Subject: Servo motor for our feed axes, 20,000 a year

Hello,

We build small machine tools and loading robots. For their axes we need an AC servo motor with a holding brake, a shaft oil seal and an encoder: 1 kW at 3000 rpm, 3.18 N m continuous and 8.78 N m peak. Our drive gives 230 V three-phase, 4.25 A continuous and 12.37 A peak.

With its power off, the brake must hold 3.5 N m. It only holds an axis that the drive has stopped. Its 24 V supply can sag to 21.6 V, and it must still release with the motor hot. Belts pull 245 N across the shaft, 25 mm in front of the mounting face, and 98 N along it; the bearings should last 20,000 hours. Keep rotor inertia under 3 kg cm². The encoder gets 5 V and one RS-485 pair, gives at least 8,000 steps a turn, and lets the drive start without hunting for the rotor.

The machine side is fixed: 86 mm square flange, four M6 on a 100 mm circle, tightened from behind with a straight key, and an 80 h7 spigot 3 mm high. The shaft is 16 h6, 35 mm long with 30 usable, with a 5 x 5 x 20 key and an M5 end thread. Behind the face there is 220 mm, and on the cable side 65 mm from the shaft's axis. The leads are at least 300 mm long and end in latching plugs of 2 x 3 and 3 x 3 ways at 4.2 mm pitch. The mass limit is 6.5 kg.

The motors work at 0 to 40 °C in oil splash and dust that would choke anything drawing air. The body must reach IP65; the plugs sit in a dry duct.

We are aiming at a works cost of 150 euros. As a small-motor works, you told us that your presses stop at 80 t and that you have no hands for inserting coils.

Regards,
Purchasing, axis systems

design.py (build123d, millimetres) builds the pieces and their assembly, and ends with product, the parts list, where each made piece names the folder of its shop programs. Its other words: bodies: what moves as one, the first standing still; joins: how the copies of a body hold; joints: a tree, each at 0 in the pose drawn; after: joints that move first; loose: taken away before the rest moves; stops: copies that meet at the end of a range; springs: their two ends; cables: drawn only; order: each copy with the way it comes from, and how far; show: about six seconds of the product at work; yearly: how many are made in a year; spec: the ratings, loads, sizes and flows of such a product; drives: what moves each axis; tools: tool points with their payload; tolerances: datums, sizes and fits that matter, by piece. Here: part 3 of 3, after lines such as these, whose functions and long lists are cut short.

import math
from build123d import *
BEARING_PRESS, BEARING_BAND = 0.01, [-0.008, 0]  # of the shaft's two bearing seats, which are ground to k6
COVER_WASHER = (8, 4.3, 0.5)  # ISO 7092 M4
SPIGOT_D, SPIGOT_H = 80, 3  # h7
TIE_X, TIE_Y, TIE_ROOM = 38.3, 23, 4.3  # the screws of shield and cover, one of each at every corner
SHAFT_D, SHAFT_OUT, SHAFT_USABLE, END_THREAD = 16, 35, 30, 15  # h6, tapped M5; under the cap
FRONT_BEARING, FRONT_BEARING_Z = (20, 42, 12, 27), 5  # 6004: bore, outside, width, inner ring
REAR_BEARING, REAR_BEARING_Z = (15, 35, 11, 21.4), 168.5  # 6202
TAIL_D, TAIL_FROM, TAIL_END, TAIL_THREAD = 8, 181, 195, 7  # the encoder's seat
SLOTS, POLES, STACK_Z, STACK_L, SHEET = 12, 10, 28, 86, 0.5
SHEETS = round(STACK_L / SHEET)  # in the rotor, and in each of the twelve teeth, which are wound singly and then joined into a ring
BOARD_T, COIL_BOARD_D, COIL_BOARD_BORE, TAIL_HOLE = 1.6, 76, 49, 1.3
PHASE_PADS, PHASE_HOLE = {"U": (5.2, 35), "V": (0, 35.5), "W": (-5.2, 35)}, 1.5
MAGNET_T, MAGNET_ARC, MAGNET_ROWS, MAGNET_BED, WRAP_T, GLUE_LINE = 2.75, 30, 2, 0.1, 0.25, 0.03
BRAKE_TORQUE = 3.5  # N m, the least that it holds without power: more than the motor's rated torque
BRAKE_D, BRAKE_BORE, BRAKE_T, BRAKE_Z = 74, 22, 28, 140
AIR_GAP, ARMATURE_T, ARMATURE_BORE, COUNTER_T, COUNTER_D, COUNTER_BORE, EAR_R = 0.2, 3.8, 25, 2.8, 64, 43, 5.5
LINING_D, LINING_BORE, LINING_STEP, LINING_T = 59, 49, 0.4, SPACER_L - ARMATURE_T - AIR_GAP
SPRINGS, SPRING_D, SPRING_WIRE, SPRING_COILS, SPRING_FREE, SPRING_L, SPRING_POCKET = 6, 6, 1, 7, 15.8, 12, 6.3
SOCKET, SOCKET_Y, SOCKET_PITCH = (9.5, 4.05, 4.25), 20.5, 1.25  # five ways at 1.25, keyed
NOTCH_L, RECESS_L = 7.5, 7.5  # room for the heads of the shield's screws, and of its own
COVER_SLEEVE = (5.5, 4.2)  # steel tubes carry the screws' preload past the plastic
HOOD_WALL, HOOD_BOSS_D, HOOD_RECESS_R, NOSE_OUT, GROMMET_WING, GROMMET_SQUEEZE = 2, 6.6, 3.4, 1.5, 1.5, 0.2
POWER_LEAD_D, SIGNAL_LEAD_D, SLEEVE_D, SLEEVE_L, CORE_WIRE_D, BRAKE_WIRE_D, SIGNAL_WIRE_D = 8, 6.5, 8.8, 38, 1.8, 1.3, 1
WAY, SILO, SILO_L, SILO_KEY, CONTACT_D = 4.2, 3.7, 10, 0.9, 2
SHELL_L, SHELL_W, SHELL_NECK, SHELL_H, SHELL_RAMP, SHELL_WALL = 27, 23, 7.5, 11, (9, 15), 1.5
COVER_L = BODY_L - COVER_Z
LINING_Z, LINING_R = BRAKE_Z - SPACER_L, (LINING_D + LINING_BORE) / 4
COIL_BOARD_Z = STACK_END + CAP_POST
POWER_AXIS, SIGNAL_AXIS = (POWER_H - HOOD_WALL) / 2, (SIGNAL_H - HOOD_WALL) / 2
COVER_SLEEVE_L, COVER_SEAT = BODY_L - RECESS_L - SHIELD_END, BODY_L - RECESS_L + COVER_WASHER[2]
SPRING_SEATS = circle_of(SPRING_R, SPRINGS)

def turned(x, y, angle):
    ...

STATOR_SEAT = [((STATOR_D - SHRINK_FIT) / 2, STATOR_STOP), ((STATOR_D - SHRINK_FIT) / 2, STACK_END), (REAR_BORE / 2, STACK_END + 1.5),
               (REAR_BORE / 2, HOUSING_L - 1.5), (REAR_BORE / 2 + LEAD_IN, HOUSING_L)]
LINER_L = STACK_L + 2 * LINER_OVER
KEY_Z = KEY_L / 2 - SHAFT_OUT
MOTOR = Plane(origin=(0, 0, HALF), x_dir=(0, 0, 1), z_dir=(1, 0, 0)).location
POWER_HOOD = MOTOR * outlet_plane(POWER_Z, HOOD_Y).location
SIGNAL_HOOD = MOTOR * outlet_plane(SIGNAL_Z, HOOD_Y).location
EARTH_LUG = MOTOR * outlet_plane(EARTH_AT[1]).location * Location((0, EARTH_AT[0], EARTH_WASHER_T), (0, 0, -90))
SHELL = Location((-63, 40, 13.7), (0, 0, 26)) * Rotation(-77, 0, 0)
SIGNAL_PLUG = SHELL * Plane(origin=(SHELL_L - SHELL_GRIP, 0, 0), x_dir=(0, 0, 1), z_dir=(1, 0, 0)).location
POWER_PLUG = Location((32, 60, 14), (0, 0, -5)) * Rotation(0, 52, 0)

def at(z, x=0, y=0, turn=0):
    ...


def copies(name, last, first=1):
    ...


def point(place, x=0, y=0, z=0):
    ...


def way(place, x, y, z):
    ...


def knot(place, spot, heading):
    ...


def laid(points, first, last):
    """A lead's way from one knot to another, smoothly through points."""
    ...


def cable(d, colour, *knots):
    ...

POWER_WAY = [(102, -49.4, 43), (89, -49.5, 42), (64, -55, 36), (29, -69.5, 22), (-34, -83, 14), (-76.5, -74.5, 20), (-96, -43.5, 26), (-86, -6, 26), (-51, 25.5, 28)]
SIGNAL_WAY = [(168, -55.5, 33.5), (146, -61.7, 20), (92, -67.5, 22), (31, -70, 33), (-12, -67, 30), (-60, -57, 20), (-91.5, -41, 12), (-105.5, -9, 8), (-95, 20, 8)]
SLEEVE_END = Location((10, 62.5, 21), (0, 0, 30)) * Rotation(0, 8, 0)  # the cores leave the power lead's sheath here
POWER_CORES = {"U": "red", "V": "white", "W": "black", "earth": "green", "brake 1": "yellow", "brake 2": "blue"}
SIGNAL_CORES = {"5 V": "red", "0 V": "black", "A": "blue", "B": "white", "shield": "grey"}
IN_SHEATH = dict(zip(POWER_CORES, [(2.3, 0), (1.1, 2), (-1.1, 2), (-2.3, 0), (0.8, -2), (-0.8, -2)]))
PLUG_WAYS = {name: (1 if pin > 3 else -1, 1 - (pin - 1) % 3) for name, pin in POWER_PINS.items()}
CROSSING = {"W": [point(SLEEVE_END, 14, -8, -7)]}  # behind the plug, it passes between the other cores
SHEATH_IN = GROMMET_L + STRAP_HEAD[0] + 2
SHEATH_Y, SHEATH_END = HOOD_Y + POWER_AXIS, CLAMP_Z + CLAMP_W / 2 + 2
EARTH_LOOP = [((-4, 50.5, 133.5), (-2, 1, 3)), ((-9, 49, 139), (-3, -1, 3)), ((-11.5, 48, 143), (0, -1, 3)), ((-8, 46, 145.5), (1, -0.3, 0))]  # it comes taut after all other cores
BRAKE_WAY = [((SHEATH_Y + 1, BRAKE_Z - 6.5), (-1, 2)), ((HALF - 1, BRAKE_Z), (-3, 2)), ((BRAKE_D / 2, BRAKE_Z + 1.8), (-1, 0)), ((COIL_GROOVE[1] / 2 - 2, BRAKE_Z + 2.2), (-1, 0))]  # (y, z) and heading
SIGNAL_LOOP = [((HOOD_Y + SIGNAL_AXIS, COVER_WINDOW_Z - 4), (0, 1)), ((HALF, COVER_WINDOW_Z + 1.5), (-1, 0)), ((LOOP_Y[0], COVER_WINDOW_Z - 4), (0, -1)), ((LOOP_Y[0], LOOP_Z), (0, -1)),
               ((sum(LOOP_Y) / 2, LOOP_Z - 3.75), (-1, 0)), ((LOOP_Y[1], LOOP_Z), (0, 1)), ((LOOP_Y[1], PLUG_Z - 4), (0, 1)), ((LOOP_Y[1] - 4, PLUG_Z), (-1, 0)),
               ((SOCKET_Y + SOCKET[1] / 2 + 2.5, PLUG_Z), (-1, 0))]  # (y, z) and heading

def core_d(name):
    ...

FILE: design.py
SHEATH = [knot(MOTOR, (0, SHEATH_Y, SHEATH_END), (0, 0, -1)),
          *laid(POWER_WAY, knot(POWER_HOOD, (-NOSE_OUT - 1, 0, POWER_AXIS), (-1, 0, 0)), knot(SLEEVE_END, (-SLEEVE_L, 0, 0), (1, 0, 0)))]


def power_core(name, *inside):
    """One core: from its way in the plug, stranded through the sheath, and on through the knots inside the motor."""
    (column, row), stranded = PLUG_WAYS[name], []
    for k, (_, spot, heading) in enumerate(SHEATH):
        up, across = turned(*IN_SHEATH[name], -90 * k / (len(SHEATH) - 1))
        side = Vector(*heading).cross(Vector(0, 0, -1)).normalized()
        stranded.append(["frame", list(Vector(*spot) + Vector(0, 0, up) - side * across), [-v for v in heading]])
    bare = laid(CROSSING.get(name, []), knot(POWER_PLUG, (column * WAY / 2, row * WAY, 0), (0.3, 0, -1)), knot(SLEEVE_END, (0, *IN_SHEATH[name]), (-1, 0, 0)))
    return cable(core_d(name), POWER_CORES[name], *bare, *stranded[::-1], *inside)

# Supply rails, all from the separate drive and its cabinet, which hold the breaker, the overload trip and the brake's fuse,
# and whose stop button drops the contactor and the brake's 24 V:
#   U, V, W and earth: 230 V three-phase, 4.25 A (12.37 A peak), 0.75 mm2, power plug -> power lead -> coil board and earth lug
#   brake: 24 V DC, 0.46 A, from the drive's brake relay, power plug -> power lead -> brake coil
#   encoder: 5 V DC, 0.15 A, with one RS-485 pair and the shield, encoder plug -> encoder lead -> board plug
# The cores run unbroken; their crimped splices under the power hood are left out
cables = [
    cable(POWER_LEAD_D, "black", *SHEATH),
    cable(SLEEVE_D, "black", knot(SLEEVE_END, (-SLEEVE_L, 0, 0), (1, 0, 0)), knot(SLEEVE_END, (0, 0, 0), (1, 0, 0))),
    *[power_core(name, knot(MOTOR, (0.4 * x - 0.5, (SHEATH_Y + y) / 2, SHEATH_END + 5), (0.1 * x, -2, 0)),
                 knot(MOTOR, (x, y, COIL_BOARD_Z + BOARD_T + 1), (0, 0, -1)), knot(MOTOR, (x, y, COIL_BOARD_Z + BOARD_T), (0, 0, -1))) for name, (x, y) in PHASE_PADS.items()],
    power_core("earth", *[knot(MOTOR, spot, heading) for spot, heading in EARTH_LOOP], knot(EARTH_LUG, (9, 0, 1.7), (-1, 0, 0)), knot(EARTH_LUG, (5, 0, 1.7), (-1, 0, 0))),
    *[power_core(name, *[knot(MOTOR, (IN_SHEATH[name][0], *spot), (0, *heading)) for spot, heading in BRAKE_WAY]) for name in ("brake 1", "brake 2")],
    cable(SIGNAL_LEAD_D, "black", knot(SIGNAL_HOOD, (SHEATH_IN, 0, SIGNAL_AXIS), (-1, 0, 0)),
          *laid(SIGNAL_WAY, knot(SIGNAL_HOOD, (-NOSE_OUT - 1, 0, SIGNAL_AXIS), (-1, 0, 0)), knot(SHELL, (-1, 0, 0), (1, 0, 0))), knot(SHELL, (SHELL_RAMP[0] + 1, 0, 0), (1, 0, 0))),
    *[cable(SIGNAL_WIRE_D, colour, knot(SIGNAL_HOOD, (SHEATH_IN, k, SIGNAL_AXIS), (1, 0, 0)),
            *[knot(MOTOR, (k * SOCKET_PITCH, *spot), (0, *heading)) for spot, heading in SIGNAL_LOOP])
      for k, colour in zip(range(-2, 3), SIGNAL_CORES.values())],
    *[cable(SIGNAL_WIRE_D, colour, knot(SHELL, (SHELL_RAMP[0] + 1, 1.2 * j, 1.2 * i), (1, 0, 0)), knot(SIGNAL_PLUG, (i * WAY, -j * WAY, 0), (0, 0, 1)))
      for (i, j), colour in zip(((-1, -1), (-1, 0), (1, -1), (0, -1), (-1, 1)), SIGNAL_CORES.values())],
]

FRONT, BACK, OUT = [-1, 0, 0], [1, 0, 0], [0, -1, 0]


def put(names, side=None, travel=20, **how):
    step = {"put": [names] if isinstance(names, str) else names, **how}
    return {**step, "from": side, "travel": travel} if side else step


def made(folder, material, finish, **more):
    return {"folder": folder, "material": material, "finish": finish, **more}


def bought(name, material, finish, grams, **more):
    return {"bought": name, "material": material, "finish": finish, "grams": grams, **more}


def tooth_steps(k):
    """A tooth leaves the die as a pack, and is lined, capped and wound alone, with free room all round it."""
    name, pack = f"tooth {k + 1}", PACKS[k]
    return [{"group": name, "steps": [
        put(pack[0]), *[put(sheet, BACK, 1) for sheet in pack[1:]], put(copies("Slot liner", 2 * k + 2, 2 * k + 1), BACK, LINER_L),
        put(f"Tooth cap-{k + 1}", FRONT, 10), put(f"Tooth cap-{SLOTS + k + 1}", BACK, 10), put(COILS[k], in_place="wound")]}, put("@" + name, BACK, 110)]


PACKS = [copies("Stator sheet", (k + 1) * SHEETS, k * SHEETS + 1) for k in range(SLOTS)]
ROTOR_SHEETS, MAGNETS, COILS = copies("Rotor sheet", SHEETS), copies("Magnet", POLES * MAGNET_ROWS), copies("Stator coil", SLOTS)
LOCKED = [("Plate screw", 3, "Housing-1"), ("Counter screw", 3, "Brake body-1"), ("Brake screw", 3, "Brake body-1"), ("Hub screw", 1, "Shaft-1"),
          ("Post screw", 2, "Rear shield-1"), ("Spring plate screw", 2, "Encoder base-1"), ("Board screw", 3, "Encoder base-1")]
SHELL_SIDES = [way(SHELL, 0, 0, 1), way(SHELL, 0, 0, -1)]

product = {
    "name": "AC servo motor, 86 flange, 1 kW, with holding brake",
    "yearly": 20000,
    "pieces": {
        "Housing": made("housing", "aluminium A356", "#1c1a17 paint", inside="aluminium"),
        "Seal plate": made("seal_plate", "aluminium A380", "aluminium"),
        "Rear shield": made("rear_shield", "aluminium A380", "#1c1a17 paint"),
        "Encoder cover": made("encoder_cover", "PA6-GF30", "#1e1c19 plastic"),
        "Cover sleeve": made("cover_sleeve", "stainless steel 304", "stainless steel"),
        "Cord clamp": made("cord_clamp", "galvanised steel DX51D", "zinc steel"),
        "Cover gasket": made("cover_gasket", "rubber NBR", "black rubber"),
        "Power hood": made("power_hood", "PA6-GF30 V0", "#222222 plastic"),
        "Power gasket": made("power_gasket", "rubber NBR", "black rubber"),
        "Power grommet": made("power_grommet", "rubber NBR", "black rubber"),
        "Encoder hood": made("encoder_hood", "PA6-GF30", "#222222 plastic"),
        "Encoder gasket": made("encoder_gasket", "rubber NBR", "black rubber"),
        "Encoder grommet": made("encoder_grommet", "rubber NBR", "black rubber"),
        "Plug shell": made("plug_shell", "PA6-GF30", "#2e2e2c plastic"),
        "Shipping cap": made("shipping_cap", "TPE", "#0a82b8 plastic", flexible=True),
        "Rating label": made("rating_label", "PET", "light grey plastic"),
        "Stator sheet": made("stator_sheet", "electrical steel M400-50A", "grey steel"),
        "Tooth cap": made("tooth_cap", "PBT-GF30 V0", "white plastic"),
        "Stator ring": made("stator_ring", "PBT-GF30 V0", "white plastic"),
        "Slot liner": made("slot_liner", "PET", "#e8e0c4 plastic", flexible=True),
        "Coil board": made("coil_board", "FR4", "green plastic"),
        "Shaft": made("shaft", "steel C45", "bright steel"),
        "Rotor sheet": made("rotor_sheet", "electrical steel M400-50A", "grey steel"),
        "Brake body": made("brake_body", "mild steel S235", "blackened steel"),
        "Armature": made("armature", "mild steel S235", "blackened steel"),
        "Counter plate": made("counter_plate", "mild steel S235", "blackened steel"),
        "Friction disc": made("friction_disc", "bakelite", "#4a3a2c plastic"),  # phenolic-bonded, asbestos-free brake lining, static friction 0.3 or more on dry steel
        "Brake hub": made("brake_hub", "sintered steel", "blackened steel"),
        "Brake spring": made("brake_spring", "spring steel", "bright steel"),
        "Spring plate": made("spring_plate", "stainless spring steel 301", "stainless steel", flexible=True),
        "Encoder base": made("encoder_base", "aluminium 6061-T6", "aluminium"),
        "Encoder hub": made("encoder_hub", "brass C360", "brass"),
        "Bearing spacer": made("bearing_spacer", "aluminium 6061-T6", "aluminium"),
        "Encoder board": made("encoder_board", "FR4", "green plastic"),
        "Encoder cap": made("encoder_cap", "PBT-GF30", "dark grey plastic"),
        "Stator coil": bought("enamelled copper wire 1.0, class F, motor winding of 27 turns, 0.12 ohm", "copper", "copper", 40.1),
        "Brake coil": bought("enamelled copper wire 0.30, class F, brake coil of 1430 turns, 24 V 11 W", "copper", "copper", 132),  # without its insulating tape
        "Potting": bought("epoxy potting resin", "epoxy", "black plastic", 5.5),
        "Magnet": bought("neodymium arc magnet N38SH, R22.25 x R19.6 x 30 deg x 43, nickel-plated", "neodymium", "nickel", 9.5),
        "Magnet adhesive": bought("epoxy resin adhesive for magnets, 150 C", "epoxy", "grey plastic", 2.8),
        "Magnet wrap": bought("glass banding tape 0.25 with epoxy", "glass fibre", "#b9b47a plastic", 5.7),
        "Front bearing inner": {"bought": "BEARING 6004"},
        "Front bearing outer": {"bought": "BEARING 6004"},
        "Rear bearing inner": {"bought": "BEARING 6202"},
        "Rear bearing outer": {"bought": "BEARING 6202"},
        "Encoder bearing inner": {"bought": "BEARING 6801"},
        "Encoder bearing outer": {"bought": "BEARING 6801"},
        "Wave washer": bought("wave spring washer for bearing 6202, 34.6 x 29 x 0.4, free height 3, 60 N at 1.7", "spring steel", "bright steel", 0.9, flexible=True),
        "Shaft seal": bought("rotary shaft seal 19 x 35 x 6, type A, nbr", "rubber", "black rubber", 9),
        "Plate O-ring": {"bought": "ORING 39.5x1.5"},
        "Shield O-ring": {"bought": "ORING 78x1.5"},
        "Bearing circlip": bought("shaft circlip DIN 471 20 x 1.2, groove 19 x 1.3", "spring steel", "blackened spring steel", 1.3, flexible=True),
        "Hub circlip": bought("shaft circlip DIN 471 17 x 1, groove 16.2 x 1.1", "spring steel", "blackened spring steel", 0.8, flexible=True),
        "Output key": bought("parallel key DIN6885 AB 5 x 5 x 20, steel C45", "steel C45", "bright steel", 3.8),
        "Hub key": bought("parallel key DIN6885 A 5 x 5 x 10, steel C45", "steel C45", "bright steel", 1.7),
        "Spacer": bought("round spacer M3 x 7, bore 3.2, outside 6, steel, ground to length", "steel", "bright steel", 1.1),
        "Code disc": bought("chromed glass code disc 36 x 12 x 1, 2500 lines, index and pole tracks for 10 poles", "glass", "clear", 2.3),  # centred on the hub, and bonded with its index over the hub's pin
        "Lamp": bought("infrared LED 3 mm, 850 nm, 20 mA", "epoxy", "clear", 0.2),
        "Lens": bought("singlet lens 4 mm, plano-convex, f 6 mm, glass", "glass", "clear", 0.04),
        "Detector": bought("optical encoder chip, photodiode array with amplifiers, comparators and lamp control: sine, cosine, A, B, index and three pole signals, 5 x 5, 3.3 V", "epoxy", "black plastic", 0.1),
        "Board socket": bought("keyed board socket, 5 ways, 1.25 pitch, side entry, 1 A", "PA6", "white plastic", 0.2),
        "Board plug": bought("keyed crimp plug, 5 ways, 1.25 pitch, 1 A", "PA6", "white plastic", 0.1),
        "Power plug": bought("latching crimp plug, 2 x 3 ways, 4.2 pitch, contacts for 0.5-0.8 mm2, 600 V 13 A", "PA6", "#2a2826 plastic", 4),
        "Encoder plug": bought("latching crimp plug, 3 x 3 ways, 4.2 pitch, contacts for 0.1-0.3 mm2, 5 A", "PA6", "#2a2826 plastic", 5),
        "Earth lug": bought("crimp ring terminal M3, bare, 0.5-1.5 mm2", "copper, tinned", "tin", 0.4),
        "Earth washer": bought("serrated lock washer M3, DIN 6798 A, 3.2 x 6 x 0.4", "spring steel", "zinc steel", 0.05),
        "Encoder tie": bought("cable tie 1.8 x 100, 80 N", "PA6", "white plastic", 0.1),
        "Bearing shim": bought("shim washer DIN 988 15 x 21 x 0.5", "steel", "bright steel", 0.7),
        "Lock washer": bought("spring lock washer M4, DIN 127 B, 4.1 x 7.6 x 0.9", "spring steel", "blackened steel", 0.2),
        "Cover washer": bought("small plain washer M4, ISO 7092, 4.3 x 8 x 0.5", "steel", "blackened steel", 0.15),
        "Brake dowel": {"bought": "ISO2338 3x8"},
        "Index pin": {"bought": "ISO2338 2x3"},
        "Insert": {"bought": "INSERT M3x4"},
        "Plate screw": {"bought": "ISO10642 M3x10"},
        "Counter screw": {"bought": "ISO10642 M3x16"},
        "Shield screw": {"bought": "ISO4762 M4x20", "finish": "blackened steel"},
        "Cover screw": {"bought": "ISO4762 M4x50", "finish": "blackened steel"},
        "Brake screw": {"bought": "ISO4762 M4x10"},
        "Hub screw": {"bought": "ISO4762 M3x8"},
        "Board screw": {"bought": "ISO7045 M2x8"},
        "Spring plate screw": {"bought": "ISO7045 M2.5x5"},
        "Post screw": {"bought": "ISO7045 M3x6"},
        "Earth screw": {"bought": "ISO7045 M3x5"},
        "Clamp screw": {"bought": "ISO7045 M3x5"},
        "Power hood screw": {"bought": "ISO7045 M3x14", "finish": "blackened steel"},
        "Encoder hood screw": {"bought": "ISO7045 M3x12", "finish": "blackened steel"},
        "Shell screw": {"bought": "ISO7045 M2.5x12"},
        "Shell nut": {"bought": "ISO4032 M2.5"},
    },
    "bodies": {
        "frame": ["Housing-1"],
        "rotor": ["Shaft-1", *ROTOR_SHEETS, *MAGNETS, "Magnet adhesive-1", "Magnet wrap-1", "Output key-1", "Front bearing inner-1", "Bearing circlip-1", "Rear bearing inner-1", "Hub key-1", "Brake hub-1",
                  "Hub circlip-1", "Bearing shim-1", "Encoder hub-1", "Index pin-1", "Code disc-1", "Hub screw-1", *copies("Encoder bearing inner", 2),
                  "Friction disc-1"],  # the disc also floats along its hub, by half the air gap
        "armature": ["Armature-1"],
        "cap": ["Shipping cap-1"],
    },
    "joins": [
        *[[sheet, following, "press"] for pack in (*PACKS, ROTOR_SHEETS) for sheet, following in zip(pack, pack[1:])],  # the interlocks
        *[[f"Stator ring-{end + 1}", pack[-end], "press"] for end in (0, 1) for pack in PACKS],
        [PACKS[0][SHEETS // 2], "Housing-1", "press"],  # the closed stator is shrunk into the warm housing as one piece; listed at one of its sheets
        *[[f"Tooth cap-{end * SLOTS + k + 1}", pack[-end], "press"] for end in (0, 1) for k, pack in enumerate(PACKS)],
        *[[f"Stator coil-{k + 1}", f"{name}-{n}", "glue"] for k in range(SLOTS)  # wound tight and varnished
          for name, n in (("Tooth cap", k + 1), ("Tooth cap", SLOTS + k + 1), ("Slot liner", 2 * k + 1), ("Slot liner", 2 * k + 2))],
        *[[coil, "Coil board-1", "solder"] for coil in COILS],
        *[[sheet, "Shaft-1", "press"] for sheet in ROTOR_SHEETS],
        *[["Magnet adhesive-1", sheet, "glue"] for sheet in ROTOR_SHEETS],
        *[[magnet, resin, "glue"] for magnet in MAGNETS for resin in ("Magnet adhesive-1", "Magnet wrap-1")],
        *[[ring, "Shaft-1", "press"] for ring in ("Front bearing inner-1", "Rear bearing inner-1")],
        *[[key, "Shaft-1", "press"] for key in ("Output key-1", "Hub key-1")],
        ["Shaft seal-1", "Seal plate-1", "press"],  # its rubber coat is 0.3 over the bore, drawn size on size
        ["Potting-1", "Brake body-1", "glue"], ["Potting-1", "Brake coil-1", "glue"],
        *[[ring, "Encoder base-1", "glue"] for ring in copies("Encoder bearing outer", 2)],
        ["Encoder bearing inner-2", "Encoder hub-1", "press"],  # a j5 seat, drawn size on size
        ["Encoder bearing inner-1", "Encoder hub-1", "glue"],  # it cures under a weight of 15 N, which preloads the pair back to back
        ["Bearing spacer-1", "Encoder base-1", "glue"], ["Index pin-1", "Encoder hub-1", "press"], ["Brake dowel-1", "Brake body-1", "press"],
        ["Code disc-1", "Encoder hub-1", "glue"], ["Lamp-1", "Encoder base-1", "glue"], ["Lens-1", "Encoder base-1", "glue"],
        *[[name, "Encoder board-1", "solder"] for name in ("Lamp-1", "Detector-1", "Board socket-1")],
        ["Board plug-1", "Board socket-1", "press"],  # held by its contacts and a latch
        *[[insert, "Encoder cover-1", "press"] for insert in copies("Insert", 2)],  # knurled, and sunk in hot
        *[[screw, "Housing-1", "glue"] for screw in copies("Power hood screw", 2) + copies("Clamp screw", 2)],  # thread sealant, as they go through the wall
        *[[screw, host, "glue"] for name, count, host in LOCKED for screw in copies(name, count)],  # medium threadlocker, which a tool undoes
        *[[screw, insert, "glue"] for screw, insert in zip(copies("Encoder hood screw", 2), copies("Insert", 2))],  # threadlocker
        ["Rating label-1", "Housing-1", "glue"],
    ],
    "joints": [
        {"name": "brake", "type": "slide", "on": "frame", "moves": "armature", "at": point(at(BRAKE_Z - AIR_GAP)), "axis": BACK, "range": [0, AIR_GAP]},
        {"name": "shaft", "type": "hinge", "on": "frame", "moves": "rotor", "at": point(MOTOR), "axis": FRONT, "after": {"brake": AIR_GAP}},
        {"name": "cap", "type": "slide", "on": "rotor", "moves": "cap", "at": point(at(-SHAFT_OUT)), "axis": FRONT, "range": [0, SHAFT_OUT], "loose": True},
    ],
    "stops": [{"joint": "brake", "at": 0, "between": ["Armature-1", "Friction disc-1"]}, {"joint": "brake", "at": AIR_GAP, "between": ["Armature-1", "Brake body-1"]}],
    "springs": [{"copy": f"Brake spring-{k + 1}", "from": ["armature", point(at(BRAKE_Z - AIR_GAP, x, y))], "to": ["frame", point(at(BRAKE_Z - AIR_GAP + SPRING_L, x, y))]}
                for k, (x, y) in enumerate(SPRING_SEATS)],
    "drives": [
        {"joint": "shaft", "by": ["Stator coil-1", "Magnet-1"], "rated": 3.18, "peak": 8.78, "speed": 3000 * 6, "brake": True},
    ],
    "tools": [{"on": "Shaft-1", "at": point(at(KEY_Z)), "payload_kg": 25}],
    "cables": cables,
    "order": [
        put("Housing-1"),
        {"group": "stator", "steps": [
            put("Stator ring-1"), *[step for k in range(SLOTS) for step in tooth_steps(k)], put("Stator ring-2", BACK, 15), put("Coil board-1", BACK, 10)]},  # then it is dipped in varnish
        put("@stator", BACK, 148),  # on a mandrel, whose keys in the back grooves clock the phase pads to the window
        put(["Front bearing inner-1", "Front bearing outer-1"], FRONT, 25),
        {"group": "rotor", "steps": [
            put("Shaft-1"),
            {"group": "core", "steps": [put(ROTOR_SHEETS[0]), *[put(sheet, BACK, 1) for sheet in ROTOR_SHEETS[1:]]]},  # it leaves the die as a pack
            put("@core", BACK, TAIL_END - STACK_Z + 1),
            put("Magnet adhesive-1", in_place="poured"),  # spread on the core from a nozzle
            *[put(MAGNETS[row * POLES:(row + 1) * POLES], BACK, STACK_L) for row in range(MAGNET_ROWS)],
            put("Magnet wrap-1", in_place="wound"), put("Hub key-1", [0, 0, 1], 10), put("Brake hub-1", BACK, 78), put("Hub circlip-1", BACK, 63),
            {"group": "brake", "steps": [
                put("Brake body-1"), put("Brake dowel-1", BACK, 10), put("Brake coil-1", FRONT, 28), put("Potting-1", in_place="poured"), put(copies("Brake spring", SPRINGS), FRONT, 15),
                put(copies("Spacer", 3), FRONT, 10), put("Armature-1", FRONT, 12), put("Friction disc-1", FRONT, 10), put("Counter plate-1", FRONT, 10), put(copies("Counter screw", 3), FRONT)]},
            put("@brake", BACK, 68),  # in the open, with 24 V on its leads: the disc floats, within 0.5 between the spacers, and the bevels lead it on
            put("Bearing shim-1", BACK, 30), put(["Rear bearing inner-1", "Rear bearing outer-1"], BACK, 30),
            {"group": "shield", "steps": [put("Rear shield-1"), put("Shield O-ring-1", FRONT, 10), put("Wave washer-1", FRONT, 25)]},  # grease keeps the washer in its bore
            put("@shield", BACK, 45), put(copies("Brake screw", 3), BACK)]},
        # A guide bar in the shaft's M5 runs through the front bearing, and the fixture holds the shield, so the magnets stay off the teeth.
        # The bar then draws the shaft up to its collar, against a sleeve on the inner ring.
        put("@rotor", BACK, 203), put(copies("Lock washer", 4), BACK), put(copies("Shield screw", 4), BACK, 25), put("Bearing circlip-1", FRONT, 45),
        {"group": "seal plate", "steps": [put("Seal plate-1"), put("Shaft seal-1", BACK, 12), put("Plate O-ring-1", BACK, 10)]},
        put("@seal plate", FRONT, 45), put(copies("Plate screw", 3), FRONT),
        put("Earth washer-1", OUT), put("Earth lug-1", OUT), put("Earth screw-1", OUT),
        put("Power gasket-1", OUT), put("Power grommet-1", OUT), put("Cord clamp-1", OUT), put(copies("Clamp screw", 2), OUT),
        put("Power hood-1", OUT), put(copies("Power hood screw", 2), OUT),
        {"group": "encoder", "steps": [
            put("Encoder base-1"), put("Lamp-1", FRONT, 25), put("Lens-1", BACK, 10),
            put(["Encoder bearing inner-1", "Encoder bearing outer-1"], BACK), put("Bearing spacer-1", BACK),
            {"group": "hub", "steps": [put("Encoder hub-1"), put("Index pin-1", [0, 0, 1], 5), put(["Encoder bearing inner-2", "Encoder bearing outer-2"], FRONT)]},
            put("@hub", BACK), put("Code disc-1", BACK, 10),
            {"group": "board", "steps": [put("Encoder board-1"), put("Detector-1", FRONT, 5), put("Board socket-1", BACK, 5)]},
            put("@board", BACK, 10), put("Encoder cap-1", BACK, 10), put(copies("Board screw", 3), BACK),
            put("Spring plate-1", FRONT, 5), put(copies("Spring plate screw", 2), FRONT, 10)]},
        put("@encoder", BACK), put("Hub screw-1", BACK, 25), put("Board plug-1", OUT),
        put(copies("Post screw", 2), BACK, 35),  # tightened once the base is turned in its slots so that the pole signals meet the phase voltage
        put("Cover gasket-1", BACK, 45),
        {"group": "cover", "steps": [put("Encoder cover-1"), put(copies("Insert", 2), OUT, 10)]},
        put("@cover", BACK, 50), put(copies("Cover sleeve", 4), BACK, 50),
        put(copies("Cover washer", 4), BACK), put(copies("Lock washer", 8, 5), BACK), put(copies("Cover screw", 4), BACK, 60),
        put("Encoder gasket-1", OUT), put("Encoder grommet-1", OUT), put("Encoder tie-1", OUT), put("Encoder hood-1", OUT), put(copies("Encoder hood screw", 2), OUT),
        put("Rating label-1", [0, 1, 0], 3), put("Power plug-1", [0, 1, 0]),
        {"group": "plug", "steps": [
            put("Plug shell-1"), put("Encoder plug-1", SHELL_SIDES[1], 25), put("Plug shell-2", SHELL_SIDES[1]),
            put("Shell nut-1", SHELL_SIDES[0], 10), put("Shell nut-2", SHELL_SIDES[1], 10), put("Shell screw-1", SHELL_SIDES[0]), put("Shell screw-2", SHELL_SIDES[1])]},
        put("@plug", [0, 0, 1], 30),
        put("Output key-1", [0, 0, 1], 10), put("Shipping cap-1", FRONT, SHAFT_OUT),
    ],
    "show": [
        {"move": {"cap": SHAFT_OUT}, "seconds": 1},
        {"move": {"brake": AIR_GAP}, "seconds": 0.3},
        {"move": {"shaft": 1080}, "seconds": 2.2},
        {"move": {"shaft": 990}, "seconds": 0.6},
        {"move": {"shaft": 720}, "seconds": 1.2},
        {"move": {"brake": 0}, "seconds": 0.3},
    ],
    "tolerances": {
        "Shaft": {"features": [{"at": [-SHAFT_D / 2, 0, KEY_Z], "size": "h6"},
                               *[{"at": [-(bore + BEARING_PRESS) / 2, 0, z + width / 2], "size": BEARING_BAND}
                                 for (bore, _, width, _), z in ((FRONT_BEARING, FRONT_BEARING_Z), (REAR_BEARING, REAR_BEARING_Z))]]},
        "Housing": {"features": [{"at": [SPIGOT_D / 2, 0, -SPIGOT_H / 2], "size": "h7"},
                                 {"at": [STATOR_SEAT[0][0], 0, STACK_Z + STACK_L / 2], "size": "JS7"}]},  # the stator stays tight when hot
        # These two heights, from the sleeve's end and the cover's feet, set the squeeze of the cover's gasket.
        "Cover sleeve": {"features": [{"at": [sum(COVER_SLEEVE) / 4, 0, COVER_SLEEVE_L], "place": 0.05}]},
        "Encoder cover": {"features": [{"at": [TIE_X, TIE_Y + COVER_WASHER[0] / 2, COVER_L - RECESS_L], "place": 0.1}]},
        # The lining's thickness sets the air gap that the hot coil must pull the armature across.
        "Friction disc": {"datums": [[LINING_R, 0, 0]], "features": [{"at": [LINING_R, 0, LINING_T], "place": 0.02}]},
    },
    "spec": {
        "grams": 5700, "volts": 230, "watts": 1000, "brake_holding_newton_metres": BRAKE_TORQUE,
        "ip": 65,  # of the body; the two plugs are open
        "mates": [["Housing-1", "PCD 100"], ["Shaft-1", "M5"]],
        "loads": [{"on": "Shaft-1", "newtons": 245, "way": [0, 0, -1], "at": point(at(KEY_Z))}, {"on": "Shaft-1", "newtons": 98, "way": BACK, "at": point(at(-SHAFT_OUT))},
                  {"joint": "shaft", "newton_metres": 8.78}],
    },
}
